**Background**

Drain contractors must clear roots, hard deposits and badly cured liner from sewers that nobody can enter. They need a tethered four-wheel sewer cutter robot with a rotary water-jet head. The buyers are small firms that work from a van and service their own equipment with hand tools. The maker has milling, turning, grinding, sheet-metal, welding, printing and electronics benches, and regular suppliers for castings, mouldings, gears, heat treatment, finishing and circuit boards.

**Goals**

- Work in round pipes of 400 to 600 mm bore and reach the whole wall, crown included.
- Travel at 12 m/min or more, up to 100 m from the manhole.
- Carry a 5 kg tool at the head, and push the nozzle against an obstacle with 200 N.
- Cut with water at 1,000 bar from the buyer's pump, which delivers 10 l/min.
- Show the operator the cut at every aim of the head. The picture must stay on after an emergency stop.
- Stand still against its own jet, also when drive power is cut.
- Warn of a leak in the main housing.

**Constraints**

- Mass: 65 kg at most. Length stretched out, with the tether coupling: 1.6 m at most.
- Supply at the robot: 36 V, 400 W continuous.
- Existing tether: 14 mm across, carrying power, data and video. The winch may pull on it with 2,000 N.
- Existing jet hose: 12.5 mm across, with an M14 x 1.5 fitting.
- Sewage, grit and immersion to IP68, at 0 to 40 °C.
- Volume: 40 a year.

## Design

**What the pipe and the jet demand**

1. **Reach.** With 200 mm wheels on a 222 mm track, the body axis rides 48 mm below the centre of a 400 pipe and 164 mm below that of a 600 pipe. The crown is then 248 or 464 mm above the axis.
2. **Jet.** Three 0.45 mm orifices have 0.48 mm² together. At 1,000 bar the water leaves at about 447 m/s. With a flow coefficient of 0.63 that is 8 l/min, and 0.133 kg/s × 447 m/s = 60 N of thrust.
3. **Push.** 200 N at the nozzle and about 25 N of rolling drag make 225 N at the tyres.

**Getting the nozzle to the wall**

4. **Roll, lift and tilt.** A rising slide would need 464 − 248 = 216 mm of stroke. With 60 mm of overlap it is 276 mm long when closed, too long to stand on the axis under the crown of a 400 pipe. I choose a hub that rolls about the body axis, a 294 mm arm that lifts from −10 to +45°, and a head that tilts through 104.5°. With arm and lance at 45°, the nozzle tip stands 459 mm above the axis.
5. **Lance in the roll plane.** Jet thrust and push then put no torque on the roll drive.

**Grip from all four wheels**

6. **Both axles driven.** Even with 6 kg of ballast on the tail, the centre of mass lies only about 118 mm behind the front axle, on a 380 mm wheelbase. The rear wheels carry 31% of 56 kg, 170 N, and at a friction of 0.5 they would push with 85 N. All four give 275 N.
7. **One motor and a gear row.** A chain needs a tensioner inside a sealed body. Five 32-tooth idlers between two 30-tooth axle gears, module 2, span exactly 380 mm. A 180 W gearmotor lies lengthwise and turns the rear axle through a 2:1 bevel pair. The need is 225 N × 0.1 m = 22.5 N m, and the axle has 30 N m rated.
8. **Brake.** 0.1 N m × 81 × 2 = 16 N m at the axle, or 162 N at the tyres, holds against the 60 N jet.

**Joints that work under sewage**

9. **Roll.** Tool, head and arm held out sideways at full lift need about 32 N m. The 22 N m gearmotor through 39:15 teeth gives 50 N m after losses. Two 61809 bearings, 35 mm apart, take about 80 N m of tilting moment, with arm and tool level and the jet pressing down: 2.3 kN each, of a static rating of about 6. PTFE slipper rings on O-rings seal the hub.
10. **Lift.** Level, the arm needs about 41 N m for weight and 60 N × 0.355 m = 21 N m for the jet. The roll motor's size of gearmotor would need 4.5:1 more gearing for 100 N m, a wheel of about 102 mm that fills the hub, and a brake. A Tr14 x 2 screw on a 34 mm lever locks itself. At 100 N m it carries 2.9 kN and asks about 3 N m of a 4.5 N m motor.
11. **Tilt.** With the lance along the pipe, the push acts 60.5 mm from the tilt axis: 12 N m. With tool and head weight the need is about 22 N m. A bought 30:1 self-locking worm set gives 36 N m, and at rest holds the 70 N m of a push across the pipe.
12. **Camera pan.** The camera needs roughly 0.3 N m; its 16 mm gearmotor gives 0.8 N m. It pans on the head, so it follows the cut.
13. **Axle seals.** Two lip seals stand back to back on a hardened sleeve, one against the housing's gas and one against sewage. A V-ring keeps grit off.

**Water at 1,000 bar past a moving joint**

14. **Feed swivel.** A hose fixed to the head would be bent at every tilt. The feed block turns on a hollow 14 mm pin, with seals on both sides of each cross hole, so pressure does not push it off. Even if the pin's 11 mm waist over its 6 mm bore took the pressure alone, the hoop stress would be 1.85 × 100 = 185 MPa, against 750 MPa yield.
15. **Spin.** The jets are skewed 8° at 14.5 mm radius. 60 N × sin 8° × 14.5 mm = 0.12 N m turns the nozzle without a motor.

**Leads, boards and the stop**

16. **Slip ring.** The front axle crosses right behind the roll joint and leaves no room for a twisting loop. A 24-way capsule sits in the hollow spindle. A spiral cord runs on to the camera.
17. **Two supplies.** Drive and auxiliary power come down separate pairs. The stop button cuts the drives and opens the pump's dump valve; camera and lamps stay on.
18. **Leak warning.** The housing holds dry gas at 1 bar over the air, and a sensor reports any fall.
19. **Tether.** Two 8 mm shoulder screws share the winch's pull: 1,000 N / 50 mm² = 20 MPa in shear.

**Making forty a year**

- Body halves, roll ring, hub, axles, ballast and most tether parts: stainless 304, turned and milled from solid, as this volume does not repay patterns. The body's weight also holds the robot down. Its main room has 10 mm corners for a stout cutter.
- Pressure parts: stainless 420, hardened and tempered, drilled straight from outside, with the spare mouths plugged.
- Spur gears: 16MnCr5, turned, hobbed, case-hardened and ground.
- Lead screw, stop collar, guides and lever: 42CrMo4. Nut and slide blocks: phosphor bronze.
- Rims, arm sides, and the housings of head and camera: 6061-T6, milled or turned, then anodised.
- Hose clips and tray: laser-cut sheet; the clips are bent with a 2 mm inside radius at the foot.
- Tyres: moulded foam, stretched and pinched between two rim halves.
- Bought: gearmotors, worm and bevel sets, bearings, seals, slip ring, jet swivel, nozzle inserts, camera module and connectors.

**Assembly and service**

1. Press the idler pins into the lower body; fit roll carrier and roll ring.
2. Build the lift drive into the hub, close its nose, and slide the hub into the ring. Fit nut, keys, gear and circlip, then the roll motor.
3. Lay in gears and travel drive; push the axles through; add carriers and seal sleeves.
4. Fit tray, boards and leads. Close the shell with 28 M5 screws.
5. Join hub and bench-built head with the two arm sides; add covers and guards.
6. Add camera, water feed, jet, wheels and tether. Bolt on the two ballast blocks last, as they bar the way to the knuckle pins.

Wheels, nozzle, camera and tether plug come off from outside with hand tools.

**Check against the brief**

- 400 to 600 mm pipes: met for fit and for reach at the crown; in a 600 pipe the rim of the nozzle touches the crown just before full lift. Rolling right round in a 400 pipe leaves about 20 mm below the camera and less at the spiral cord: to be tested.
- Speed: met, 24 rpm × 0.628 m = 15 m/min against 12. At 100 m, 145 N of drag ask 14.5 N m of the axle's 30.
- 200 N push: the drive meets it, and so does the tilt with the lance along the pipe. With the lance at 45° the push puts 50 N m on the tilt, above the 36 that its drive is rated for. Across the pipe it is 200 N × 0.3 m = 60 N m, and up to 70 with the weight of tool and head. The worm locks itself, so the set is bought to hold 70 N m, and the controller runs the tilt only while the travel motor is off, as wheels that push can also stand still. The operator backs off before he tilts. But at the limit of grip the push is 250 N, or 85 N m with the weight: before release, a stronger set or a cap on the travel motor's torque is needed. With the jet on, the tyres need 285 N, 10 more than the grip: missed. With the jet off, grip leaves 275 − 225 = 50 N for tether and hose drag. At some 0.4 kg/m and a friction of 0.3, that is used up about 40 m in, and 100 m of them drag with about 120 N: the full push is missed there. The buyer must say before release how far in he needs it, and the drag is to be tested.
- 5 kg tool: met by roll (32 of 50 N m), lift (62 of 100) and tilt torque (22 of 36).
- 1,000 bar from 10 l/min: flow met, 8 l/min, if the swivel's gap seal leaks under 2, which its maker must confirm; strength and tightness of the whole water path are to be tested.
- Picture at every aim and after a stop: supply met; the view is to be tested.
- Standing against the jet: the brake meets it. With the hub turned over and the jet aimed up, 60 N × 0.51 m = 31 N m tips the robot forward. Without ballast, 50 kg would hold with 34 N m, a thin margin. A 5 kg tool moves the centre of mass to about 18 mm behind the axle, where 55 kg would hold with only 10 N m. So two 3 kg steel blocks stand on the tail's end face, one on each side of the tether fork, 0.52 m behind the front axle: 6 × 9.81 × 0.52 = 31 N m more, 41 in all against the jet's 31. That margin shrinks as the arm reaches out, and it rests on the first estimate of mass: the centre of mass is to be worked out afresh, and the pose to be tested. The blocks clear the coupling nut by 12 mm, and lie 20 mm lower than the hose. Aimed sideways, the jet is held only by the tyres' grip, and asks 31 / 0.38 = 82 N of the rear pair. They have 85 N, but 54 with a 5 kg tool: missed on a flat floor. What the pipe's curve adds is to be worked out before release, or grippier tyres found, and the pose to be tested.
- Leak warning: met by the pressure sensor once its alarm allows for temperature: from 40 to 0 °C the gas loses 2 bar × 40 / 313 = 0.26 bar.
- Mass: open. The first estimate was 50 kg, or 56 with the ballast. Adding up the pieces gives nearer 57 kg, and 63 with the ballast. The 2 kg left under 65 are less than such a sum can be out by: to be weighed before release.
- Length: met, about 1,450 mm of 1,600.
- Existing hose and tether: fit met, with an M14 x 1.5 port, 13 mm clips and a 14.4 mm bend guard.
- 400 W: all drives at rated load would take (11 + 0.75) A × 36 V = 423 W, 23 W too much. So the controller holds the drives together to 10.3 A: (10.3 + 0.75) A × 36 V = 398 W, which meets it. If travel alone gives way, by 0.7 of its 5 A, it still makes 13 m/min.
- Tether, 2,000 N: met at the knuckle pins, with 74 MPa on their 1.7 mm deep seats against 205 MPa yield; the potted cable anchor is to be tested.
- IP68 and 0 to 40 °C: to be tested.
- 40 a year: suits the chosen processes; not costed.

Two trade-offs remain. The jet hose limits roll to 180° either way, which still covers the whole wall. Solid axles cannot steer, so the robot follows the pipe.

The full push at 100 m is still open, and the model that follows has no remedy for it. Tyres with a friction of 345 / (56 × 9.81) = 0.63 would be needed, or 0.74 with the jet on. The axle would then have to give 34.5 or 40.5 N m, above its rated 30 but under its peak of 60: in short pushes only, or with a stronger motor.

design.py (build123d, millimetres) builds the pieces and their assembly, and ends with product, the parts list, where each made piece names the folder of its shop programs. Its other words: bodies: what moves as one, the first standing still; joins: how the copies of a body hold; joints: a tree, each at 0 in the pose drawn; stops: copies that meet at the end of a range; loops: pins that close a linkage; couples: gears, screws, belts and cables; rolls: how it runs on the floor; cables: drawn only; order: each copy with the way it comes from, and how far; show: about six seconds of the product at work; along: threaded on before the wire is fixed; yearly: how many are made in a year; spec: the ratings, loads, sizes and flows of such a product; drives: what moves each axis; tools: tool points with their payload. Part 1 of 5:

FILE: design.py
"""Tethered four-wheel sewer cutter robot with a rotary water-jet head.

x runs backward from the front axle. The hub rolls about the body's axis, the arm lifts on
the hub, the head tilts on the arm, and the camera pans on the head.
"""
import functools
from math import acos, asin, atan, atan2, cos, degrees, hypot, pi, radians, sin, sqrt, tan

from build123d import *


# ---------------------------------------------------------------- pose and ranges
ROLL, LIFT, TILT, FEED, DROOP = 21, 33.5, -20.5, -2, 9
ROLL_RANGE, LIFT_RANGE, TILT_RANGE = (-250, 250), (-10, 45), (-104.5, 0)
PAN_RANGE, FEED_RANGE, KNUCKLE_RISE = (0, 135), (-45, 80), 30

# ---------------------------------------------------------------- fits
SLIP, RUN = 0.04, 0.06  # diameter taken off a pilot or a bonded seat, and off a shaft that runs in a bush
PITCH = {2: 0.4, 3: 0.5, 4: 0.7, 5: 0.8, 6: 1, 8: 1.25}  # ISO 261 coarse
CLEAR = {2: 2.4, 3: 3.4, 4: 4.5, 5: 5.5, 6: 6.6, 8: 9}  # ISO 273 medium
SINK = {2: 4.3, 3: 6.5, 4: 8, 5: 9.5, 6: 11}  # counterbores for ISO 4762
KEYWAYS = {8: (2, 5), 10: (3, 6.4), 12: (4, 7.8), 24: (6, 14.8), 43: (6, 23.2)}  # for DIN 6885 keys: width, and reach from the axis, by bore; the 24 and 43 shafts take smaller keys
BACKLASH = 0.08  # taken off each tooth, in modules
PRESS = 0.04  # diameter added to a ground pin that is pressed into a reamed hole, H7/s6
SHIM, END_FLOAT = 0.5, 0.3  # the shim that sets a pair of thrust bearings; an axle's play

# ---------------------------------------------------------------- wheels and axles
TYRE_R, TYRE_HALF, RIM_R, SEAT_R, RIM_HALF, LIP = 100, 24, 54.5, 50, 20, 3
STRETCH, PINCH = 1.5, 0.5  # the rims stretch the tyre's bore and pinch its bead
TREAD = (-15.5, -9.5, -3.2, 3.2, 9.5, 15.5)  # grooves
WHEELBASE, TRACK = 380, 222
HUB_CIRCLE, RIM_CIRCLE, DISH_FLOOR = 20.5, 33, 11
RIM_SPLIT, RIM_BACK, WHEEL_PILOT = 5, -3, 30
AXLE_TURN, REAR_WHEEL_TURN = 12, 60
AXLE_D, AXLE_MID_D, AXLE_HEX, AXLE_SEAT, AXLE_END, AXLE_KEY = 20, 24, 17, 90.5, 104, 32
SLEEVE_D, SLEEVE_SEAL, AXLE_GUARD = 25, 12, (-21.8, 61.6)  # the lip seals' track, its O-ring, the tube under the harness
CARRIER_PILOT, CARRIER_FLANGE = 48, 7
SEAL_SEAT, SEAL_WIDTHS, CARRIER_END, V_RING = 14, (6, 7), 28, (34, 9)  # from the body's flat; a V-35S ring's seat and fitted width
CARRIER_SCREWS = [(x, y) for x in (-26.5, 26.5) for y in (-15, 15)]

# ---------------------------------------------------------------- body
AXIS_Z, BODY_R, NOSE_R, BODY_FRONT, BODY_TAPER, BODY_REAR, TAIL_EDGE = 112, 72, 70, -92, -70, 490, 12
AXLE_Z, SPLIT_Z = TYRE_R - AXIS_Z, 37
FLAT_Y, FLATS, FLAT_BLEND = 62, ((-78, 156), (304, 456)), 8
ROOM_FRONT, ROOM_REAR, ROOM_Y, FLOOR_Z, ROOM_CORNER = -76, 470, 45, -48, 10
SUMPS, SUMP_STEPS = ((-58, 134), (158, 304), (328, 462)), ((36, -55), (24, -61))
CORD_OFFSET = 3.1  # the shell's seal, outside the room
SIDE_SCREWS = [(-75 + 50.5 * k, y) for k in range(12) for y in (-55, 55)]
END_SCREWS = [(x, y) for x in (-85, 482) for y in (-21, 21)]
SIDE_SEAT_Z, END_SEAT_Z = 40.5, 60
VALVE, VALVE_SEAT_Y, VENT = (270, -23), 57, (115, 6)
SERVICE_X, SERVICE_R, SERVICE_SEAT_Z, SERVICE_HEAD_Z = -6, 28, 64.5, 66.5
SERVICE_SCREWS = [(x, y) for x in (-16, 16) for y in (-16, 16)]
CLIP_X, CLIP_LENGTH, HOSE_Y, HOSE_Z, HOSE_D = (-3, 400), 38, 28, 78, 12.5
CLIP_SHEET, CLIP_BEND, CLIP_SEAT_Z, CLIP_FOOT_Y, CLIP_SCREWS = 1.9, 2, 54, 48, [(-11, 43), (11, 43)]

# ---------------------------------------------------------------- travel drive
TRAIN_M, AXLE_TEETH, IDLER_TEETH, TRAIN_Y, TRAIN_WIDTH = 2, 30, 32, 44, 12
IDLER_X = [TRAIN_M * (AXLE_TEETH + IDLER_TEETH) / 2 + TRAIN_M * IDLER_TEETH * k for k in range(5)]
PIN_HEAD_Y, PIN_HEAD_D, PIN_SEAT_D, PIN_D, IDLER_BORE = 58, 21, 14, 12, 16
BEVEL_M, BEVEL_TEETH, BEVEL_PINION_TEETH, BEVEL_FACE = 2.5, 32, 16, 13
BEVEL_BACK, BEVEL_PINION_BACK = 43, 54  # mounting distances
BRACKET_X, BRACKET_T, PILLAR_X, FOOT_Y, BRACKET_DOWEL_Y = 308, 16, 146, 23, 11
DRIVE_D, DRIVE_LENGTH, DRIVE_PILOT, DRIVE_CIRCLE, DRIVE_BEARING, DRIVE_KEY = 52, 148, 32, 22, 6, 30
DRIVE_BRAKE = (28, 22)  # diameter and length, behind the motor

# ---------------------------------------------------------------- electronics
TRAY_Z, TRAY_T, TRAY_X, TRAY_Y, STANDOFF, BOARD_T = 23, 2.28, (136, 336), 42, 12, 1.6
CONTROLLER_X, CONTROLLER_SIZE, CONVERTER_X, CONVERTER_SIZE, BOARD_EDGE = 199, (122, 76), 299, (68, 76), 4.5
BOARD_Z = TRAY_Z + STANDOFF
ROLL_PLUG, LIFT_PLUG, HEAD_PLUG, DRIVE_PLUG, TETHER_PLUG, LINK_X = -20, -3, 17, -16, 13, (248, 276)  # the sockets' places across and along the body
LAMP_R, LAMP_HOLE_R, LAMP_SCREW_R, LAMP_WIRES = 15, 6.5, 11.5, -10.5

# ---------------------------------------------------------------- roll joint
RING_FRONT, RING_R, HUB_R = -123, 64, 62
RING_WEB, RING_PILOT, RING_END, RING_SEALS = -100, 64, -55, (-116, -108)
SKIRT_R, SPINDLE_D, SPINDLE_BORE, SPINDLE_END, ROLL_BEARINGS = 58, 45, 35, -26.5, (-97, -62)
RING_SCREWS = [(-29, 25), (29, 25), (-29, -25), (29, -25), (0, -39.5)]
ROLL_M, ROLL_TEETH, ROLL_PINION_TEETH, ROLL_SHIFT = 1.5, 39, 15, 0.3
ROLL_GEAR_X, ROLL_GEAR_WIDTH, ROLL_GEAR_BORE, ROLL_MOTOR_ANGLE = -47.5, 17, 43, 124
ROLL_CENTRES = ROLL_M * (ROLL_TEETH + ROLL_PINION_TEETH) / 2
ROLL_MOTOR = (ROLL_CENTRES * cos(radians(ROLL_MOTOR_ANGLE)), ROLL_CENTRES * sin(radians(ROLL_MOTOR_ANGLE)))
POSTS, POST_R, CARRIER_FACE, PLATE_X, PLATE_T = [(7, 44.5), (-38, 8)], 6.5, -48, -26, 6
ROLL_MOTOR_CIRCLE, ROLL_MOTOR_LENGTH, ROLL_SHAFT_D = 16, 146, 10
ROLL_PINION_HUB, ROLL_KEY, NEEDLE_D, NEEDLE_WIDTH = (18, 24.5), 16, 14, 10  # the seat of an HK1010 needle bearing
SLIPPER, SLIPPER_GROOVE = (1.5, 3), (3.7, 3.2)  # the roll seals' PTFE rings and their grooves: depth and width
CAPSULE_D, CAPSULE_LENGTH, CAPSULE_SEAT, CAPSULE_SCREW_X = 25, 52, 38, -76  # the slip ring, inside the spindle
ROTOR_D, ROTOR_FLATS, ROTOR_LENGTH = 12, 8, 10  # the stub of its rotor
HORN_X, HORN_WIDTH, HORN_Z = -49, 14, (-5, 8.5)  # the slotted horn that holds the stub still, and takes its leads over the front axle

# ---------------------------------------------------------------- lift joint
PIVOT_X, HUB_FLAT, HUB_FRONT, HUB_NOSE_R, NOSE_T, SOCKET_X = -152, 47, -197, 59.5, 10, -162
HUB_FLOOR, HUB_WALL, HUB_ROOM_R, HUB_ROOM_Y, HUB_ROOM_TOP, SOCKET_Z = -112, -104, 53.5, 30, 47, 60
NOSE_SCREWS = [(y, z) for y in (-39, 39) for z in (-28, 0, 28)]
LEVER, LEVER_LAG, SCREW_D, SCREW_PITCH, NUT_LENGTH = 34, 10.5, 14, 2, 22  # Tr14 x 2, ISO 2902
LIFT_M, LIFT_TEETH, LIFT_IDLER_TEETH, SCREW_TEETH, LIFT_GEAR_X, LIFT_GEAR_WIDTH, NOSE_BEARING = 1, 24, 23, 27, -121, 8, -193
LIFT_LEANS, LIFT_PIN, LIFT_BUSH_D = (-35, -5, 5), (10, 20, 7), 12  # each mesh from upright, screw to motor; the idlers' pins: diameter, length, seat
LIFT_FACE, LIFT_WEB, LIFT_SCREW_SEAT, LIFT_SCREWS = -126.5, 5, -122, [(8, 36), (20, -6)]  # the lift motor's plate
MOTOR_BUSH_D, MOTOR_BUSH_LENGTH = 12, 8  # the seat of the ISO 2795 bush that carries the end of the lift motor's shaft
LEAD_HOLE, LEAD_HOLE_D, LEAD_ROOM, DOME_WALL, DOME_X = (10, 6), 16, 12, 3.5, -223  # the leads' way to the slip ring; the dome over the motor's tail
SCREW_THREAD, STOP_D, MOTOR_GEAR_BOSS = (-186.5, -128.2), 20, (13, 3)  # the nut stops at each end of the thread
ABUTMENT = (15, 1)  # the step that bears on a 7200's inner ring: diameter and length
GUIDE_Y, GUIDE_T, GUIDE_D, GUIDE_SLOT, TENON, TRUNNION_END = 24, 8, 19, 7, (10, 6), 27.5  # the bars that take the nut's side force
FORK_GAP, LEVER_HALF, NUT_HALF, BLOCK, BLOCK_FLANGE, TRUNNION_D = 12.5, 19.5, 10.8, (16, 14, 8.4), (21, 1.5), 10
MOTOR_D, MOTOR_LENGTH, MOTOR_CIRCLE, MOTOR_PILOT, MOTOR_SHAFT_D = 26, 92, 10, 14, 8  # lift and tilt
JOURNAL_D, FORK_ROOT, LEVER_SCREW_Y = 10, -19, 8  # the seats of the 7200 bearings; the bottom of the lever's fork; its set screw
SHAFT_D, SHAFT_HEX, SHAFT_THREAD, SHAFT_END, SHAFT_PORT_Y, SHAFT_KEY, BUSH_D = 24, 19, 18, 64, 24, 36, 30
BUSH_SINK, FACE_SEAL_R, SENSOR_R, TILT_HOME = 1.15, 19.25, 34, -20  # the lift's home is 0

# ---------------------------------------------------------------- arm
ARM, ARM_R, ARM_IN, ARM_OUT, COVER_T, COVER_SCREW_R = 294, 28, 47.5, 69, 4, 22
ARM_ROOM_R, ARM_FLOOR, ARM_BOSS = 16.5, 51.5, 57.5
WEAR_WASHER = (25, 42, 1)  # AS 2542, on which a pivot's seal and bush run
STOP_PIN, STOP_PIN_D, STOP_PIN_OUT, STOP_PIN_DEPTH = (28.4, -22), 6, 8, 12  # the tilt's stop, from its axis
COVER_SCREWS = [(-ARM * k / 5, z) for k in range(6) for z in (-COVER_SCREW_R, COVER_SCREW_R)] + [(COVER_SCREW_R, 0), (-ARM - COVER_SCREW_R, 0)]
PANEL, PANEL_DEPTH = (166, 28), 0.6
GUARD_X, GUARD_LENGTH, GUARD_TOP, GUARD_SEAT, GUARD_SCREWS = -101.5, 110, 80, 51.5, [(-22.5, 55), (22.5, 55)]
GUARD_OUTER, GUARD_INNER, GUARD_BEVEL = (-4, 24, 69), (-30, 28, 79), (14, 5)  # arcs: centre y, z, radius

# ---------------------------------------------------------------- head
HEAD_Y, HEAD_TOP, HEAD_REAR, HEAD_BOTTOM, TOWER_Y, TOWER_TOP = 24, 45, 47, -63, 46, 82
CHAMBER_D, CAP_R, CAP_T, CAP_CIRCLE = 66, 42, 6, 37.5
CAP_LUG, CAP_LUG_FILLET = 26, 4  # degrees of each stop lug
WORM_M, WHEEL_TEETH, WORM_Z, WORM_HALF, WORM_BEARING = 2, 30, -42, 18, 22
WHEEL_R = WORM_M * WHEEL_TEETH / 2
WORM_R, WORM_LEAD = -WORM_Z - WHEEL_R, pi * WORM_M
TUBE_LENGTH, TUBE_FLOOR, TUBE_WALL, TUBE_FLANGE, TUBE_SCREW = 94, -6, 5, 6, 15.5
PAN, PAN_D, PAN_MOTOR_Y, PAN_PLUG_Y = (32, 62), 20, -33, 35
PAN_MOTOR_D, PAN_MOTOR_LENGTH, PAN_MOTOR_CIRCLE, PAN_SHAFT_D, PAN_TANG = 16, 68, 6.5, 6, (3, 4)
PAN_SEAT, PAN_END, PAN_SEAL_Y, PAN_KEEPER_Y, PAN_BUSH = -8, -44.2, -34.6, -39.5, (22, 11, 26)  # the trunnion's ends and grooves; its bush and flange
PAN_COLLAR_R, PAN_STOP_R, PAN_STOP_D, PAN_STOP_OUT, PAN_STOP_DEPTH = 19, 17, 6, 6, 14

# ---------------------------------------------------------------- water jet
LANCE_Z, HOLDER_X, HOLDER_Y, HOLDER_TOP, HOLDER_SEAT, HOLDER_BLEND = 60.5, (-42, 6), 19, 83, 78, 8
HOLDER_SCREWS, HOLDER_PINS = [(x, y) for x in (-24, 0) for y in (-13, 13)], [(-12, -13), (-12, 13)]
WATER_X, WATER_D, PORT_D, PORT_PITCH, PORT_DEPTH, FEED_PORT, GASKET_T = -12, 4, 14, 1.5, 17, 14, 1.5
LANCE_BORE, FEED_PIN_BORE = 5, 6  # each is drilled from both ends
FEED_PIN_D, FEED_PIN_ENDS, FEED_THREAD, FEED_BUSH = 14, (-26.5, 79.5), 12, (16, 5, 20)
FEED_SEAL, FEED_GROOVE, FEED_WAIST = 5.5, (3.2, 1.2), (4, 1.5)  # the seals stand that far from each cross hole; width and depth
FEED_STOP_R, FEED_STOP_D, FEED_STOP_LENGTH = 15, 5, 20
FEED_X, FEED_Y, FEED_Z, FEED_CHAMFER = (-52, -7), (31, 75), (35, 68), 1.5
FITTING_X, FITTING_Y, FITTING_Z = 23, 85, 35  # outboard of the arm, so that the hose swings past it at every tilt
LUG_X, LUG_Y, LUG_Z = -26, 99, (21, 47)  # the feed block's lug for the hose fitting
FEED_WAIST_Y, FEED_WAY_D, FEED_WAY_PLUG = 62, 5, 14.5  # the drilling from the pin's waist to the fitting, and its plug beyond
FEED_BRANCH_SHIFT = 5  # the port's drilling leans, and meets it that much nearer the pin, well under the plug's seat
SWIVEL_X, SLEEVE_X, SLEEVE_R, NOZZLE_X, NOZZLE_CAP_X, NOZZLE_TIP, NOZZLE_R, JET_CIRCLE = -86, (-200, -137), 24.5, -218, -276, -294, 23, 14.5
SLEEVE_FLAT = (24, 3, 8)  # the spanner flats: length, depth, radius of their corners
CARTRIDGE_D, SLEEVE_SCREW_X = 36, -171
JET_SKEW, JET_SPREAD, GALLERY_OFFSET = 8, 5, 1.5  # the jets' reaction spins the head the way that tightens its threads
JET_BORE = 0.45

# ---------------------------------------------------------------- camera
CAMERA_Y, CAMERA_NEAR, CAMERA_FAR, LEG_X, LEG_BOTTOM, HOOD_Z, HOOD_FRONT, HOOD_SCREWS = -53, -75, -31, (-45, -13), -23, (31, 44), -110, (-67, -40)
HOOD_STEP, BEZEL_HOLES = (-88, 0.6), (16.8, 6)
HOOD_BOLTS, HOOD_BOLT_SEAT = [(-19.5, CAMERA_Y + y) for y in (-12, 12)], -2  # they hold the hood's heel down, from below
CAMERA_DIP, CAMERA_Z, CAMERA_HALF, CAMERA_BACK, CAMERA_FRONT, BEZEL_SCREW = 13, 7, 22, 8, 70, 16
TAIL_X, PLUG_X, PLUG_Y, PLUG_Z, PLUG_REBATE = 13, 10, (-55, -62, -55), (14, 0, -11.5), -45.5  # the plugs stand in a rebate, and so swing clear of the arm
TAIL_PAD_TOP, TAIL_PAD_RISE, TAIL_PAD_GAP = 12, 3, 4
NECK_D, NECK_DEPTH, NECK_SEAT, NECK_SCREW, NECK_SEAL, LAMP_SEAT, WINDOW_D = 24, 18, 4, -8.5, -14, 79.4, 30
MODULE_LENGTH, BAFFLE_D, PANE_D = 43, 16, 14

# ---------------------------------------------------------------- tether
KNUCKLE_X, KNUCKLE_Z, FORK_BASE, FORK_IN, FORK_OUT, FORK_R = 522, 12, 8, 16, 26, 18
FORK_SCREWS = [(y, z) for y in (-32, 32) for z in (-10, 10)]
BALLAST, BALLAST_Y, BALLAST_Z, BALLAST_SEAT = (60, 70, 92), 41, -10, 50  # length, width and height; its near side, its middle, its screws' seat
BALLAST_SCREWS = [(50, -13), (50, 13)]  # y, and z from its middle
FORK_STOP, CABLE_SLOT = -12, (12, -8, 13, 4)  # the face that stops the tongue; the flare for its cable: width, bottom, top, end
COLLAR_S, NUT_S, NUT_R, BLUE_S, GUARD_END = (24, 34), (37, 80), 29, (103, 138), 186
COUPLING_D, COUPLING_PITCH, PLUG_FACE, INSERT_D, PLUG_SEAL_R, PIN_SINK = 48, 2, 56, 30, 17.25, 1.7
SPIGOT_D, SPIGOT_END, INSERT_LENGTH, PLUG_KEY, PLUG_KEY_D = 39, 44, 16, 48, 4  # the key enters its slot before the contacts meet
WIRING_D, WIRING_LENGTH = 26, 16  # the room for the terminals behind each insert
ANCHOR = [(PLUG_FACE + 20, WIRING_D / 2), (BLUE_S[0] - 4, 7.5)]  # the cone in which the tether's aramid braid is potted

X, Y, Z, NX, NY, NZ = (1, 0, 0), (0, 1, 0), (0, 0, 1), (-1, 0, 0), (0, -1, 0), (0, 0, -1)
LOW, HIGH = (Align.CENTER, Align.CENTER, Align.MIN), (Align.CENTER, Align.CENTER, Align.MAX)
CUT = Mode.SUBTRACT


# ================================================================ features
def at(point, up=Z, x=None):
    """A place whose z points along up."""
    return Location(Plane(point, x_dir=x or (Y if abs(Vector(up).normalized().X) > 0.9 else X if Vector(up).X == 0 else Vector(up).cross(Vector(Z))), z_dir=up))


def polar(r, angle):
    return r * cos(radians(angle)), r * sin(radians(angle))


def ring_of(r, count, first=0):
    return [polar(r, first + 360 * k / count) for k in range(count)]


def turn_xz(x, z, angle):
    """A point of the xz plane, turned about +y."""
    return x * cos(radians(angle)) + z * sin(radians(angle)), z * cos(radians(angle)) - x * sin(radians(angle))


def across_y(y):
    """A sketch plane with axes x and z at y; it extrudes toward -y."""
    return Plane.XZ.offset(-y)


def broken(points):
    """A polygon's corners; a third number chamfers that corner."""
    out = []
    for k, (u, v, *size) in enumerate(points):
        here = Vector(u, v)
        out += [here + (Vector(*points[n % len(points)][:2]) - here).normalized() * size[0] for n in (k - 1, k + 1)] if size else [here]
    return [(p.X, p.Y) for p in out]


def half(points, axis=Axis.Z):
    """The half section of a turned piece, from (place along the axis, radius, chamfer)."""
    plane = Plane.XY if axis == Axis.X else Plane((0, 0, 0), x_dir=Z, z_dir=NY).rotated((0, 0, 180))
    with BuildSketch(plane) as section:
        with BuildLine():
            Polyline(*broken(points), close=True)
        make_face()
    return section.sketch


def hexagon(flats, turn=0):
    return ring_of(flats / sqrt(3), 6, turn)


def hole_solid(points):
    return Solid.revolve(Face(Wire.make_polygon([(r, 0, -depth) for depth, r in points])), 360, Axis.Z)


class Bore(BasePartObject):
    """A flat-bottomed or through hole from z = 0 down, with an optional lead-in."""

    def __init__(self, d, depth, lead=0):
        mouth = [(0, d / 2 + lead), (lead, d / 2)] if lead else [(0, d / 2)]
        super().__init__(hole_solid([(0, 0), *mouth, (depth, d / 2), (depth, 0)]), mode=CUT)


class Drilled(BasePartObject):
    """A blind hole that ends in the drill's point."""

    def __init__(self, d, depth):
        super().__init__(hole_solid([(0, 0), (0, d / 2), (depth, d / 2), (depth + 0.3 * d, 0)]), mode=CUT)


class Tapped(BasePartObject):
    """A blind thread, with the tap drill's hole 1.5 pitches deeper."""

    def __init__(self, d, depth):
        core, drilled = d - PITCH[d], depth + 1.5 * PITCH[d] + 0.2
        super().__init__(hole_solid([(0, 0), (0, d / 2), (depth, d / 2), (depth, core / 2), (drilled, core / 2), (drilled + 0.3 * core, 0)]), mode=CUT)


class Sunk(BasePartObject):
    """A clearance hole, countersunk for ISO 10642."""

    def __init__(self, d, depth):
        top, r = 1.12 * d, CLEAR[d] / 2
        super().__init__(hole_solid([(0, 0), (0, top), (top - r, r), (depth, r), (depth, 0)]), mode=CUT)


class Counterbored(BasePartObject):
    """A clearance hole under a seat at z = 0, with room above for an ISO 4762 head."""

    def __init__(self, d, above, below):
        super().__init__(hole_solid([(-above, 0), (-above, SINK[d] / 2), (0, SINK[d] / 2), (0, CLEAR[d] / 2), (below, CLEAR[d] / 2), (below, 0)]), mode=CUT)


class KeySeat(BasePartObject):
    """A seat for a DIN 6885 A key, along x from z = 0 down."""

    def __init__(self, width, length, depth):
        super().__init__(Solid.extrude(slot_face(length, width), (0, 0, -depth)), mode=CUT)


class Keyway(BasePartObject):
    """A DIN 6885 keyway on the +x side of a bore along z."""

    def __init__(self, bore):
        width, reach = KEYWAYS[bore]
        super().__init__(Solid.make_box(reach, width, 200, Plane((0, -width / 2, -100))), mode=CUT)


def slot_face(length, width):
    with BuildSketch() as slot:
        SlotOverall(length, width)
    return slot.face()


def flank_angle(m, teeth, r, shift=0, backlash=BACKLASH):
    """Half the angle that an involute tooth takes at radius r."""
    pressure, base = radians(20), m * teeth / 2 * cos(radians(20))
    here = acos(base / max(r, base))
    return (pi / 2 + 2 * shift * tan(pressure) - backlash) / teeth + tan(pressure) - pressure - tan(here) + here


def toothed(m, teeth, shift=0, backlash=BACKLASH):
    """The outline of a spur gear, with a tooth on +x."""
    tip, root = m * (teeth / 2 + 1 + shift), m * (teeth / 2 - 1.25 + shift)
    start = max(m * teeth / 2 * cos(radians(20)), root + 0.3 * m)
    flank = [(root, flank_angle(m, teeth, start, shift, backlash) + 0.25 * m / root)]
    flank += [(r, flank_angle(m, teeth, r, shift, backlash)) for r in (start + (tip - start) * k / 4 for k in range(5))]
    with BuildSketch() as gear:
        with BuildLine():
            for k in range(teeth):
                mid, step = 360 * k / teeth, 360 / teeth
                rising, falling = ([polar(r, mid + side * degrees(a)) for r, a in flank] for side in (-1, 1))
                Spline(*rising)
                ThreePointArc(rising[-1], polar(tip, mid), falling[-1])
                Spline(*falling)
                ThreePointArc(falling[0], polar(root, mid + step / 2), polar(root, mid + step - degrees(flank[0][1])))
        make_face()
    return gear.sketch


def band(outline, middle, width):
    """A strip round an outline, for a seal's groove."""
    return Face(outline.outer_wire().offset_2d(middle + width / 2), [outline.outer_wire().offset_2d(middle - width / 2)])


# ================================================================ body
def body_profile():
    """The half section that the lower body and the upper shell share."""
    with BuildSketch() as section:
        Polygon((BODY_FRONT, 0), (BODY_REAR, 0), (BODY_REAR, BODY_R), (BODY_TAPER, BODY_R), (BODY_FRONT, NOSE_R), align=None)
        fillet(section.vertices().group_by(Axis.X)[-1].sort_by(Axis.Y)[-1], TAIL_EDGE)
    return section.sketch


def room(front, rear, near, far, z, corner=ROOM_CORNER):
    with BuildSketch(Plane.XY.offset(z)) as outline:
        with Locations(((front + rear) / 2, (near + far) / 2)):
            RectangleRounded(rear - front, far - near, corner)
    return outline.sketch


def body_room(z):
    return room(ROOM_FRONT, ROOM_REAR, -ROOM_Y, ROOM_Y, z)


def make_lower_body():
    sides = ((1, Y), (-1, NY))
    with BuildPart() as part:
        revolve(body_profile(), Axis.X)
        split(bisect_by=Plane.XY.offset(SPLIT_Z), keep=Keep.BOTTOM)
        for front, rear in FLATS:
            for s in (1, -1):
                extrude(room(front, rear, *sorted((s * FLAT_Y, s * 2 * BODY_R)), 0, FLAT_BLEND), BODY_R, both=True, mode=CUT)
        extrude(body_room(SPLIT_Z), FLOOR_Z - SPLIT_Z, mode=CUT)
        for front, rear in SUMPS:
            for y, z in SUMP_STEPS:
                extrude(room(front, rear, -y, y, FLOOR_Z), z - FLOOR_Z, mode=CUT)
        extrude(band(body_room(SPLIT_Z).face(), CORD_OFFSET, 2.7), -1.5, dir=Z, mode=CUT)
        with Locations(*[(x, y, SPLIT_Z) for x, y in SIDE_SCREWS]):
            Tapped(5, 10)
        with Locations(*[(x, y, SPLIT_Z) for x, y in END_SCREWS]):
            Tapped(5, 8.3)
        with Locations(*[(x, y, FLOOR_Z) for x in (PILLAR_X, BRACKET_X + BRACKET_T / 2) for y in (-FOOT_Y, FOOT_Y)]):
            Tapped(6, 9)
        with Locations(*[(BRACKET_X + BRACKET_T / 2, y, FLOOR_Z) for y in (-BRACKET_DOWEL_Y, BRACKET_DOWEL_Y)]):
            Drilled(5, 7.5)
        with Locations(*[at((x, s * FLAT_Y, AXLE_Z), up) for x in (0, WHEELBASE) for s, up in sides]):
            Bore(CARRIER_PILOT, FLAT_Y - ROOM_Y, lead=0.5)
            with Locations(*CARRIER_SCREWS):
                Tapped(5, 10.5)
        with Locations(*[at((x, BODY_R, AXLE_Z), Y) for x in IDLER_X]):
            Bore(PIN_HEAD_D + 0.5, BODY_R - PIN_HEAD_Y)
            Bore(PIN_SEAT_D + 4, BODY_R - PIN_HEAD_Y + 1.15)
            Bore(PIN_SEAT_D, BODY_R - ROOM_Y)
        with Locations(at((VALVE[0], -BODY_R, VALVE[1]), NY)):
            Bore(26, BODY_R - VALVE_SEAT_Y)
            Bore(8, BODY_R - ROOM_Y)
        with Locations(at((VENT[0], -FLAT_Y, VENT[1]), NY)):
            Bore(7.5, 3.2)
            Bore(4, FLAT_Y - ROOM_Y)
        with Locations(at((BODY_FRONT, 0, 0), NX)):
            Bore(RING_PILOT, ROOM_FRONT - BODY_FRONT, lead=1)
        with Locations(*[at((BODY_FRONT, y, z), NX) for y, z in RING_SCREWS]):
            Bore(CLEAR[6], ROOM_FRONT - BODY_FRONT)
        with Locations(at((BODY_REAR, 0, KNUCKLE_Z), X)):
            Bore(16, BODY_REAR - ROOM_REAR)
            with Locations(*FORK_SCREWS):
                Tapped(6, 10)
        with Locations(*[at((BODY_REAR, s * y, BALLAST_Z + z), X) for s in (1, -1) for y, z in BALLAST_SCREWS]):
            Tapped(6, 12)
    return part.part


# The shell's hollow, as pockets (front, rear, near side, far side, ceiling)
SHELL_ROOMS = [(ROOM_FRONT, ROOM_REAR, -ROOM_Y, 28, 49.5), (30, 372, -ROOM_Y, ROOM_Y, 49.5), (ROOM_FRONT, ROOM_REAR, -38, 28, 56),
               (30, 372, -38, 38, 56), (34, 462, -28, 28, 61.5), (34, 462, -14, 14, 66)]


def make_upper_shell():
    with BuildPart() as part:
        revolve(body_profile(), Axis.X)
        split(bisect_by=Plane.XY.offset(SPLIT_Z), keep=Keep.TOP)
        for front, rear, near, far, ceiling in SHELL_ROOMS:
            extrude(room(front, rear, near, far, SPLIT_Z), ceiling - SPLIT_Z, mode=CUT)
        with Locations(*[(x, y, SIDE_SEAT_Z) for x, y in SIDE_SCREWS]):
            Counterbored(5, 20, SIDE_SEAT_Z - SPLIT_Z)
        with Locations(*[(x, y, END_SEAT_Z) for x, y in END_SCREWS]):
            Counterbored(5, 20, END_SEAT_Z - SPLIT_Z)
        with Locations((SERVICE_X, 0, BODY_R)):
            Bore(2 * SERVICE_R + 0.3, BODY_R - SERVICE_SEAT_Z)
            Bore(28, BODY_R - SPLIT_Z)
        with BuildSketch(Plane.XY.offset(SERVICE_SEAT_Z)):
            with Locations((SERVICE_X, 0)):
                Circle(18.25)
                Circle(16.25, mode=CUT)
        extrude(amount=-1.15, mode=CUT)
        with Locations(*[(SERVICE_X + x, y, SERVICE_SEAT_Z) for x, y in SERVICE_SCREWS]):
            Tapped(3, 5)
        for x in CLIP_X:
            extrude(room(x - CLIP_LENGTH / 2 - 5, x + CLIP_LENGTH / 2 + 5, HOSE_Y + 5.5, BODY_R, CLIP_SEAT_Z, 5), 20, mode=CUT)
            with Locations(*[(x + dx, y, CLIP_SEAT_Z) for dx, y in CLIP_SCREWS]):
                Tapped(4, 7.2)
    return part.part


def make_service_cover():
    with BuildPart() as part:
        Cylinder(BODY_R, 3 * SERVICE_R, rotation=(0, 90, 0))
        with Locations((0, 0, SERVICE_SEAT_Z)):
            Cylinder(SERVICE_R, BODY_R, align=LOW, mode=Mode.INTERSECT)
        with Locations(*[(x, y, SERVICE_HEAD_Z) for x, y in SERVICE_SCREWS]):
            Counterbored(3, 10, SERVICE_HEAD_Z - SERVICE_SEAT_Z)
    return part.part


CLIP_R, CLIP_TAIL = HOSE_D / 2 + 0.25, 6


def make_hose_clip():
    """A hook that lifts off the hose when it is unscrewed. The hose slides in it as the arm moves."""
    leg, bend = HOSE_Y + CLIP_R, CLIP_BEND + CLIP_SHEET
    corner, eye = Vector(leg + bend, CLIP_SEAT_Z + bend), Vector(HOSE_Y, HOSE_Z)
    with BuildPart() as part:
        with BuildSketch(Plane.YZ):
            with BuildLine():
                for r_eye, r_bend in ((CLIP_R, bend), (CLIP_R + CLIP_SHEET, CLIP_BEND)):
                    Line((CLIP_FOOT_Y, corner.Y - r_bend), (corner.X, corner.Y - r_bend))
                    CenterArc(corner, r_bend, 180, 90)
                    Line((corner.X - r_bend, corner.Y), (eye.X + r_eye, eye.Y))
                    CenterArc(eye, r_eye, 0, 180)
                    Line(eye - (r_eye, 0), eye - (r_eye, CLIP_TAIL))
                Line((CLIP_FOOT_Y, CLIP_SEAT_Z), (CLIP_FOOT_Y, CLIP_SEAT_Z + CLIP_SHEET))
                Line(eye - (CLIP_R, CLIP_TAIL), eye - (CLIP_R + CLIP_SHEET, CLIP_TAIL))
            make_face()
        extrude(amount=CLIP_LENGTH / 2, both=True)
        with Locations(*[(x, y, CLIP_SEAT_Z + CLIP_SHEET) for x, y in CLIP_SCREWS]):
            Bore(CLEAR[4], CLIP_SHEET)
    return part.part


# ================================================================ wheels: z points outward from the tyre's middle
def tyre_section():
    bore, shoulder, bead = SEAT_R - STRETCH, RIM_R - STRETCH, RIM_HALF - LIP + PINCH
    with BuildSketch(Plane.XZ) as section:
        with BuildLine():
            for s in (1, -1):
                Polyline((bore, 0), (bore, s * bead), (shoulder, s * bead), (shoulder, s * RIM_HALF))
                ThreePointArc((shoulder, s * RIM_HALF), (74, s * TYRE_HALF), (90, s * 20.5))
                ThreePointArc((90, s * 20.5), (97.6, s * 11.2), (TYRE_R, 0))
        make_face()
        for z in TREAD:
            floor = TYRE_R - z * z / 52 - 2.5
            Polygon((floor, z - 0.6), (floor + 5, z - 1.7), (floor + 5, z + 1.7), (floor, z + 0.6), align=None, mode=CUT)
    return section.sketch


def make_tyre():
    with BuildPart() as part:
        revolve(tyre_section(), Axis.Z)
    return part.part


def make_outer_rim():
    lip, pilot = RIM_HALF - LIP, (WHEEL_PILOT - SLIP) / 2
    with BuildPart() as part:
        revolve(half([(RIM_SPLIT - 2, 0), (RIM_SPLIT - 2, pilot, 0.5), (RIM_SPLIT, pilot), (RIM_SPLIT, SEAT_R, 1), (lip, SEAT_R), (lip, RIM_R),
                      (RIM_HALF, RIM_R, 0.8), (RIM_HALF, 49), (DISH_FLOOR + 1.5, 44.5), (DISH_FLOOR, 43), (DISH_FLOOR, 0)]), Axis.Z)
        with Locations(*[(x, y, DISH_FLOOR) for x, y in ring_of(HUB_CIRCLE, 3) + ring_of(RIM_CIRCLE, 3, 60)]):
            Sunk(5, DISH_FLOOR - RIM_SPLIT)
    return part.part


def make_inner_rim():
    lip = LIP - RIM_HALF
    with BuildPart() as part:
        revolve(half([(RIM_SPLIT, WHEEL_PILOT / 2, 0.5), (RIM_SPLIT, SEAT_R, 1), (lip, SEAT_R), (lip, RIM_R), (-RIM_HALF, RIM_R, 0.8), (-RIM_HALF, 48),
                      (RIM_BACK - 1.5, 44.5), (RIM_BACK, 43), (RIM_BACK, WHEEL_PILOT / 2, 0.5)]), Axis.Z)
        with Locations(*[(x, y, RIM_SPLIT) for x, y in ring_of(HUB_CIRCLE, 3)]):
            Bore(CLEAR[5], RIM_SPLIT - RIM_BACK)
        with Locations(*[(x, y, RIM_SPLIT) for x, y in ring_of(RIM_CIRCLE, 3, 60)]):
            Bore(5, RIM_SPLIT - RIM_BACK)
    return part.part


HUB_BACK, HUB_SEAT = AXLE_SEAT - TRACK / 2, AXLE_END + 0.5 - TRACK / 2
HUB_FLANGE = FLAT_Y + CARRIER_END + V_RING[1] - TRACK / 2


def make_wheel_hub():
    """Its neck carries the V-ring, and its flange holds that against the axle carrier."""
    pilot, neck = (WHEEL_PILOT - SLIP) / 2, V_RING[0] / 2
    with BuildPart() as part:
        revolve(half([(HUB_BACK, 0), (HUB_BACK, neck, 0.5), (HUB_FLANGE, neck), (HUB_FLANGE, 26, 0.5), (RIM_BACK, 26, 0.5), (RIM_BACK, pilot), (1, pilot, 0.5),
                      (1, 12.5), (HUB_SEAT, 12.5), (HUB_SEAT, 0)]), Axis.Z)
        with BuildSketch():
            Polygon(*hexagon(AXLE_HEX), align=None)
        extrude(amount=HUB_BACK, mode=CUT)
        with Locations(*[(x, y, RIM_BACK) for x, y in ring_of(HUB_CIRCLE, 3)]):
            Bore(5, RIM_BACK - HUB_FLANGE)
    return part.part


# ================================================================ travel drive
AXLE_SHOULDER, HEX_START = FLAT_Y - END_FLOAT / 2, AXLE_SEAT - 0.5
SLEEVE_LENGTH = AXLE_SEAT - AXLE_SHOULDER - 12  # the wheel hub clamps sleeve and bearing against the shoulder


def make_axle():
    r, mid, corner = AXLE_D / 2, AXLE_MID_D / 2 - 0.01, AXLE_HEX / sqrt(3) - 0.2
    end = [(AXLE_SHOULDER, mid, 0.3), (AXLE_SHOULDER, r), (HEX_START - 1, r), (HEX_START, corner), (AXLE_END, corner, 0.5), (AXLE_END, 0)]
    with BuildPart() as part:
        revolve(half([(-z, *rest) for z, *rest in end[::-1]] + end), Axis.Z)
        for s in (1, -1):
            with BuildSketch(Plane.XY.offset(s * HEX_START)):
                Circle(AXLE_D)
                Polygon(*hexagon(AXLE_HEX - RUN), align=None, mode=CUT)
            extrude(amount=s * (AXLE_END - HEX_START), mode=CUT)
            with Locations(at((0, 0, s * AXLE_END), (0, 0, s))):
                Tapped(8, 16)
            with Locations(at((AXLE_MID_D / 2, 0, s * AXLE_KEY), X, Z)):
                KeySeat(6, 20, 3.5)
    return part.part


def make_seal_sleeve():
    """The hardened track of an axle's two lip seals. It goes in under the lips with its tapered end first."""
    bore, r = AXLE_D / 2, SLEEVE_D / 2
    with BuildPart() as part:
        revolve(half([(0, bore, 0.5), (0, r - 0.8), (2, r), (SLEEVE_LENGTH, r, 0.3), (SLEEVE_LENGTH, bore, 0.3), (SLEEVE_SEAL + 1, bore), (SLEEVE_SEAL + 1, bore + 1.2),
                      (SLEEVE_SEAL - 1, bore + 1.2), (SLEEVE_SEAL - 1, bore)]), Axis.Z)
    return part.part


def make_axle_guard():
    """It lies loose on the front axle, and stands still when the harness touches it."""
    (near, far), bore = AXLE_GUARD, AXLE_MID_D / 2 + 0.1
    with BuildPart() as part:
        revolve(half([(near, bore, 0.3), (near, 13.5), (far, 13.5), (far, bore, 0.3)]), Axis.Z)
    return part.part


def make_axle_carrier():
    """Its seals stand back to back, with grease between: the inner holds the housing's gas, the outer faces the sewage."""
    pilot, end = (CARRIER_PILOT - SLIP) / 2, CARRIER_END
    with BuildPart() as part:
        revolve(half([(-8, 21, 0.5), (-8, pilot, 0.8), (-5.5, pilot), (-5.5, 22.8), (-3.5, 22.8), (-3.5, pilot), (0, pilot), (0, 36, 0.5), (CARRIER_FLANGE, 36, 0.5),
                      (CARRIER_FLANGE, 25), (end, 25, 1), (end, 17.5, 0.5), (SEAL_SEAT, 17.5), (SEAL_SEAT, 16), (12, 16), (12, 21)]), Axis.Z)
        with Locations(*[(x, y, CARRIER_FLANGE) for x, y in CARRIER_SCREWS]):
            Bore(CLEAR[5], CARRIER_FLANGE)
    return part.part


GEAR_HUB, GEAR_SCREW = (18.5, 22), 17  # radius and length of the axle gear's hub; its set screw


def make_axle_gear():
    with BuildPart() as part:
        extrude(toothed(TRAIN_M, AXLE_TEETH), TRAIN_WIDTH)
        revolve(half([(TRAIN_WIDTH, 0), (TRAIN_WIDTH, GEAR_HUB[0]), (GEAR_HUB[1], GEAR_HUB[0], 0.5), (GEAR_HUB[1], 0)]), Axis.Z)
        with Locations((0, 0, GEAR_HUB[1])):
            Bore(AXLE_MID_D, GEAR_HUB[1], lead=0.5)
        Keyway(AXLE_MID_D)
        with Locations(at((0, GEAR_HUB[0], GEAR_SCREW), Y)):
            Bore(5, GEAR_HUB[0])
    return part.part


def make_gear_spacer():
    """It takes the bevel gear's thrust to the bearing, and is faced to set the mesh."""
    length, bore = AXLE_SHOULDER - BEVEL_BACK, AXLE_MID_D / 2 + 0.1
    with BuildPart() as part:
        revolve(half([(0, bore, 0.3), (0, 13.5), (length, 13.5), (length, bore, 0.3)]), Axis.Z)
    return part.part


def make_idler_gear():
    with BuildPart() as part:
        extrude(toothed(TRAIN_M, IDLER_TEETH), TRAIN_WIDTH)
        with Locations((0, 0, TRAIN_WIDTH)):
            Bore(IDLER_BORE, TRAIN_WIDTH, lead=0.5)
    return part.part


PIN_SHOULDER = PIN_HEAD_Y - ROOM_Y
PIN_GROOVE = PIN_HEAD_Y - TRAIN_Y + TRAIN_WIDTH + 0.15


def make_idler_pin():
    seat, r = (PIN_SEAT_D + PRESS) / 2, (PIN_D - RUN) / 2
    with BuildPart() as part:
        revolve(half([(-3, 0), (-3, PIN_HEAD_D / 2, 0.5), (0, PIN_HEAD_D / 2), (0, seat), (PIN_SHOULDER, seat, 0.5), (PIN_SHOULDER, r), (PIN_GROOVE, r), (PIN_GROOVE, 4.5),
                      (PIN_GROOVE + 1.15, 4.5), (PIN_GROOVE + 1.15, r), (PIN_GROOVE + 3.2, r, 0.4), (PIN_GROOVE + 3.2, 0)]), Axis.Z)
    return part.part


def make_motor_bracket():
    """Its origin lies on the drive motor's face."""
    top, bottom = TRAY_Z - AXLE_Z, FLOOR_Z - AXLE_Z
    with BuildPart() as part:
        with BuildSketch(Plane.YZ):
            with Locations((0, (top + bottom) / 2)):
                RectangleRounded(2 * FOOT_Y + 10, top - bottom, 1)
        extrude(amount=BRACKET_T)
        with Locations(at((BRACKET_T, 0, 0), X)):
            Bore(DRIVE_PILOT, BRACKET_T)
            with Locations(*ring_of(DRIVE_CIRCLE, 4, 45)):
                Sunk(5, BRACKET_T)
        with Locations(*[(BRACKET_T / 2, y, top) for y in (-FOOT_Y, FOOT_Y)]):
            Bore(CLEAR[6], top - bottom)
        with Locations(*[at((BRACKET_T / 2, y, bottom), NZ) for y in (-BRACKET_DOWEL_Y, BRACKET_DOWEL_Y)]):
            Drilled(5.03, 7.5)
    return part.part


def make_tray_pillar():
    with BuildPart() as part:
        revolve(half([(0, 3.5), (0, 7, 0.5), (TRAY_Z - FLOOR_Z, 7, 0.5), (TRAY_Z - FLOOR_Z, 3.5)]), Axis.Z)
    return part.part


def board_holes(size):
    return [(sx * (size[0] / 2 - BOARD_EDGE), sy * (size[1] / 2 - BOARD_EDGE)) for sx in (-1, 1) for sy in (-1, 1)]


TRAY_SCREWS = [(x, y) for x in (PILLAR_X, BRACKET_X + BRACKET_T / 2) for y in (-FOOT_Y, FOOT_Y)]
STANDOFFS = [(x + dx, y) for x, size in ((CONTROLLER_X, CONTROLLER_SIZE), (CONVERTER_X, CONVERTER_SIZE)) for dx, y in board_holes(size)]


def make_tray():
    with BuildPart() as part:
        extrude(room(*TRAY_X, -TRAY_Y, TRAY_Y, 0, 4), TRAY_T)
        with Locations(*[(x, y, TRAY_T) for x, y in TRAY_SCREWS]):
            Bore(CLEAR[6], TRAY_T)
        with Locations(*[(x, y, TRAY_T) for x, y in STANDOFFS]):
            Bore(4.2, TRAY_T)
    return part.part


def bare_board(size, pegs=()):
    with BuildPart() as part:
        with BuildSketch():
            RectangleRounded(*size, 3)
            with Locations(*board_holes(size)):
                Circle(1.6, mode=CUT)
            for peg in pegs:
                with Locations(peg):
                    Circle(1.5, mode=CUT)
        extrude(amount=BOARD_T)
    return part.part


def make_controller_board():
    return bare_board(CONTROLLER_SIZE)


def make_converter_board():
    """The Micro-Fit 3.0 sockets, of twelve and eight poles, have two pegs each."""
    return bare_board(CONVERTER_SIZE, [(CONVERTER_SIZE[0] / 2 - 4.65, y + s * half_span) for y, half_span in ((TETHER_PLUG, 5.35), (DRIVE_PLUG, 2.35)) for s in (-1, 1)])


# ================================================================ roll joint
def make_roll_ring():
    mouth, pilot = SKIRT_R + 0.15, (RING_PILOT - SLIP) / 2
    floor, side = SKIRT_R + SLIPPER_GROOVE[0], SLIPPER_GROOVE[1] / 2
    grooves = [p for x in RING_SEALS[::-1] for p in ((x + side, mouth), (x + side, floor), (x - side, floor), (x - side, mouth))]
    with BuildPart() as part:
        revolve(half([(RING_FRONT, mouth, 1), (RING_FRONT, RING_R, 0.4), (BODY_FRONT, NOSE_R, 0.4), (BODY_FRONT, pilot), (-87, pilot), (-87, 30.45), (-84.35, 30.45),
                      (-84.35, pilot), (RING_END, pilot, 0.8), (RING_END, 29, 0.4), (ROLL_BEARINGS[1], 29), (ROLL_BEARINGS[1], 26.5), (ROLL_BEARINGS[0] + 7, 26.5),
                      (ROLL_BEARINGS[0] + 7, 29), (RING_WEB, 29, 0.5), (RING_WEB, mouth), *grooves], Axis.X), Axis.X)
        with Locations(*[at((RING_WEB, y, z), NX) for y, z in RING_SCREWS]):
            Sunk(6, BODY_FRONT - RING_WEB)
        with Locations(*[at((BODY_FRONT, y, z), X) for y, z in RING_SCREWS]):
            Bore(10, 1.15)  # an O-ring round each screw
    return part.part


def make_roll_carrier():
    plate = ROOM_FRONT + ROOM_CORNER + 0.5
    with BuildPart() as part:
        with BuildSketch(Plane.YZ.offset(ROOM_FRONT)):
            Polygon((-35, -31), (-12, -46), (12, -46), (35, -31), (35, 36), (-35, 36), align=None)
        extrude(amount=plate - ROOM_FRONT)
        with BuildSketch(Plane.YZ.offset(plate)) as outline:
            Polygon((-35, -31), (-12, -46), (12, -46), (35, -31), (35, 36), (26, 36), (13, 51), (-2, 51), (-31, 46), (-44.5, 28), (-44.5, 0), align=None)
            fillet(outline.vertices().sort_by_distance((26, 36))[0], 10)
        extrude(amount=CARRIER_FACE - plate)
        with Locations(*[at((CARRIER_FACE, y, z), X) for y, z in POSTS]):
            Cylinder(POST_R - 0.5, PLATE_X - CARRIER_FACE, align=LOW)
        with Locations(*[at((PLATE_X, y, z), X) for y, z in POSTS]):
            Tapped(5, 12)
        with Locations(at((ROOM_FRONT, 0, 0), NX)):
            Bore(RING_PILOT, RING_END + 0.5 - ROOM_FRONT, lead=0.5)
            Bore(56, CARRIER_FACE - ROOM_FRONT)
        with Locations(*[at((ROOM_FRONT, y, z), NX) for y, z in RING_SCREWS]):
            Tapped(6, 13)
        with Locations(at((CARRIER_FACE, *ROLL_MOTOR), X)):
            Bore(NEEDLE_D, NEEDLE_WIDTH, lead=0.4)
            Bore(ROLL_SHAFT_D + 1, NEEDLE_WIDTH + 1.5)
    return part.part


ROLL_MOTOR_SCREWS = ring_of(ROLL_MOTOR_CIRCLE, 4, ROLL_MOTOR_ANGLE + 45)


def horn_outline(width):
    with BuildSketch(Plane.YZ.offset(HORN_X)) as outline:
        with Locations((0, sum(HORN_Z) / 2)):
            SlotCenterToCenter(HORN_Z[1] - HORN_Z[0], width, rotation=90)
    return outline.sketch


def make_roll_motor_plate():
    with BuildPart() as part:
        with BuildSketch(Plane.YZ.offset(PLATE_X)) as outline:
            Polygon((-44.5, 2), (-8, -14), (13, -14), (13, 51), (-12, 55.5), (-33, 53.5), (-44.5, 41), align=None)
            fillet(outline.vertices(), 5)
        extrude(amount=PLATE_T)
        extrude(horn_outline(HORN_WIDTH), PLATE_X - HORN_X)
        extrude(horn_outline(ROTOR_FLATS + 0.1), PLATE_X + PLATE_T - HORN_X, mode=CUT)
        for face in (part.faces().sort_by(Axis.X)[k] for k in (0, -1)):
            chamfer(face.inner_wires()[0].edges(), 0.8)
        with Locations(at((PLATE_X, *ROLL_MOTOR), NX)):
            Bore(22, PLATE_T)
        with Locations(*[at((PLATE_X, ROLL_MOTOR[0] + y, ROLL_MOTOR[1] + z), NX) for y, z in ROLL_MOTOR_SCREWS]):
            Sunk(4, PLATE_T)
        with Locations(*[at((PLATE_X, y, z), NX) for y, z in POSTS]):
            Bore(CLEAR[5], PLATE_T)
    return part.part

def make_roll_gear():
    with BuildPart() as part:
        extrude(toothed(ROLL_M, ROLL_TEETH, -ROLL_SHIFT), ROLL_GEAR_WIDTH)
        with Locations((0, 0, ROLL_GEAR_WIDTH)):
            Bore(ROLL_GEAR_BORE, ROLL_GEAR_WIDTH, lead=0.4)
        with Locations(at((0, 0, 0), NZ)):
            Bore(ROLL_GEAR_BORE, 1, lead=0.4)
        with PolarLocations(0, 2, 90):
            Keyway(ROLL_GEAR_BORE)
    return part.part


def make_roll_pinion():
    hub, length = ROLL_PINION_HUB
    with BuildPart() as part:
        extrude(toothed(ROLL_M, ROLL_PINION_TEETH, ROLL_SHIFT), ROLL_GEAR_WIDTH + 2)
        Cylinder(hub / 2, length, align=LOW)
        with Locations((0, 0, length)):
            Bore(ROLL_SHAFT_D, length, lead=0.4)
        Keyway(ROLL_SHAFT_D)
    return part.part


def slotted_nut(thread, outside, height, face):
    """A round nut that a tube spanner turns by two slots across its top."""
    with BuildPart() as part:
        revolve(half([(0, thread / 2), (0, face / 2), (0.8, face / 2), (0.8, outside / 2, 0.3), (height, outside / 2, 0.3), (height, thread / 2)]), Axis.Z)
        with Locations((0, 0, height)):
            Box(2 * outside, 4, 1.5, align=HIGH, mode=CUT)
    return part.part


def make_roll_nut():
    return slotted_nut(SPINDLE_D, 54, 7, 49)


def make_bearing_spacer():
    length, bore = ROLL_BEARINGS[1] - ROLL_BEARINGS[0] - 7, SPINDLE_D / 2 + 0.1
    with BuildPart() as part:
        revolve(half([(0, bore, 0.3), (0, 24.5), (length, 24.5), (length, bore, 0.3)]), Axis.Z)
    return part.part


def hub_room(x):
    with BuildSketch(Plane.YZ.offset(x)) as outline:
        Circle(HUB_ROOM_R)
        Rectangle(2 * HUB_R, HUB_R, align=(Align.CENTER, Align.MIN))
        with Locations((0, HUB_ROOM_TOP - HUB_R)):
            Rectangle(2 * HUB_ROOM_Y, 2 * HUB_R, mode=Mode.INTERSECT)
        fillet([v for v in outline.vertices() if abs(v.X) > 1], 10)
    return outline.sketch


def pivot_seat():
    """The room for a pivot's flanged bush, from z = 0 down."""
    with BuildPart() as seat:
        Cylinder(BUSH_D / 2, 24, align=HIGH)
        Cylinder(16.5, BUSH_SINK, align=HIGH)
    return seat.part


def face_groove():
    return half([(0, FACE_SEAL_R - 1.65), (0, FACE_SEAL_R + 1.65), (-1.5, FACE_SEAL_R + 1.65), (-1.5, FACE_SEAL_R - 1.65)])


CIRCLIP_X = ROLL_GEAR_X + ROLL_GEAR_WIDTH
ROLL_KEYS = [at((ROLL_GEAR_X + ROLL_GEAR_WIDTH / 2, s * ROLL_GEAR_BORE / 2, 0), (0, s, 0)) for s in (1, -1)]
MOTOR_SCREWS = ring_of(MOTOR_CIRCLE, 4, 45)


def lift_train():
    """The gears from the lead screw up to the motor, each as (y, z) and the turn at which it meshes."""
    teeth, gears = (SCREW_TEETH, LIFT_IDLER_TEETH, LIFT_IDLER_TEETH, LIFT_TEETH), [((0, -LEVER), 0)]
    for lean, before, here in zip(LIFT_LEANS, teeth, teeth[1:]):
        ((y, z), turn), (dz, dy) = gears[-1], polar(LIFT_M * (before + here) / 2, lean)
        gears.append(((y + dy, z + dz), lean + 180 + 180 / here + (lean - turn) * before / here))
    return gears


_, *LIFT_IDLERS, (LIFT_AXIS, LIFT_SHAFT_TURN) = lift_train()
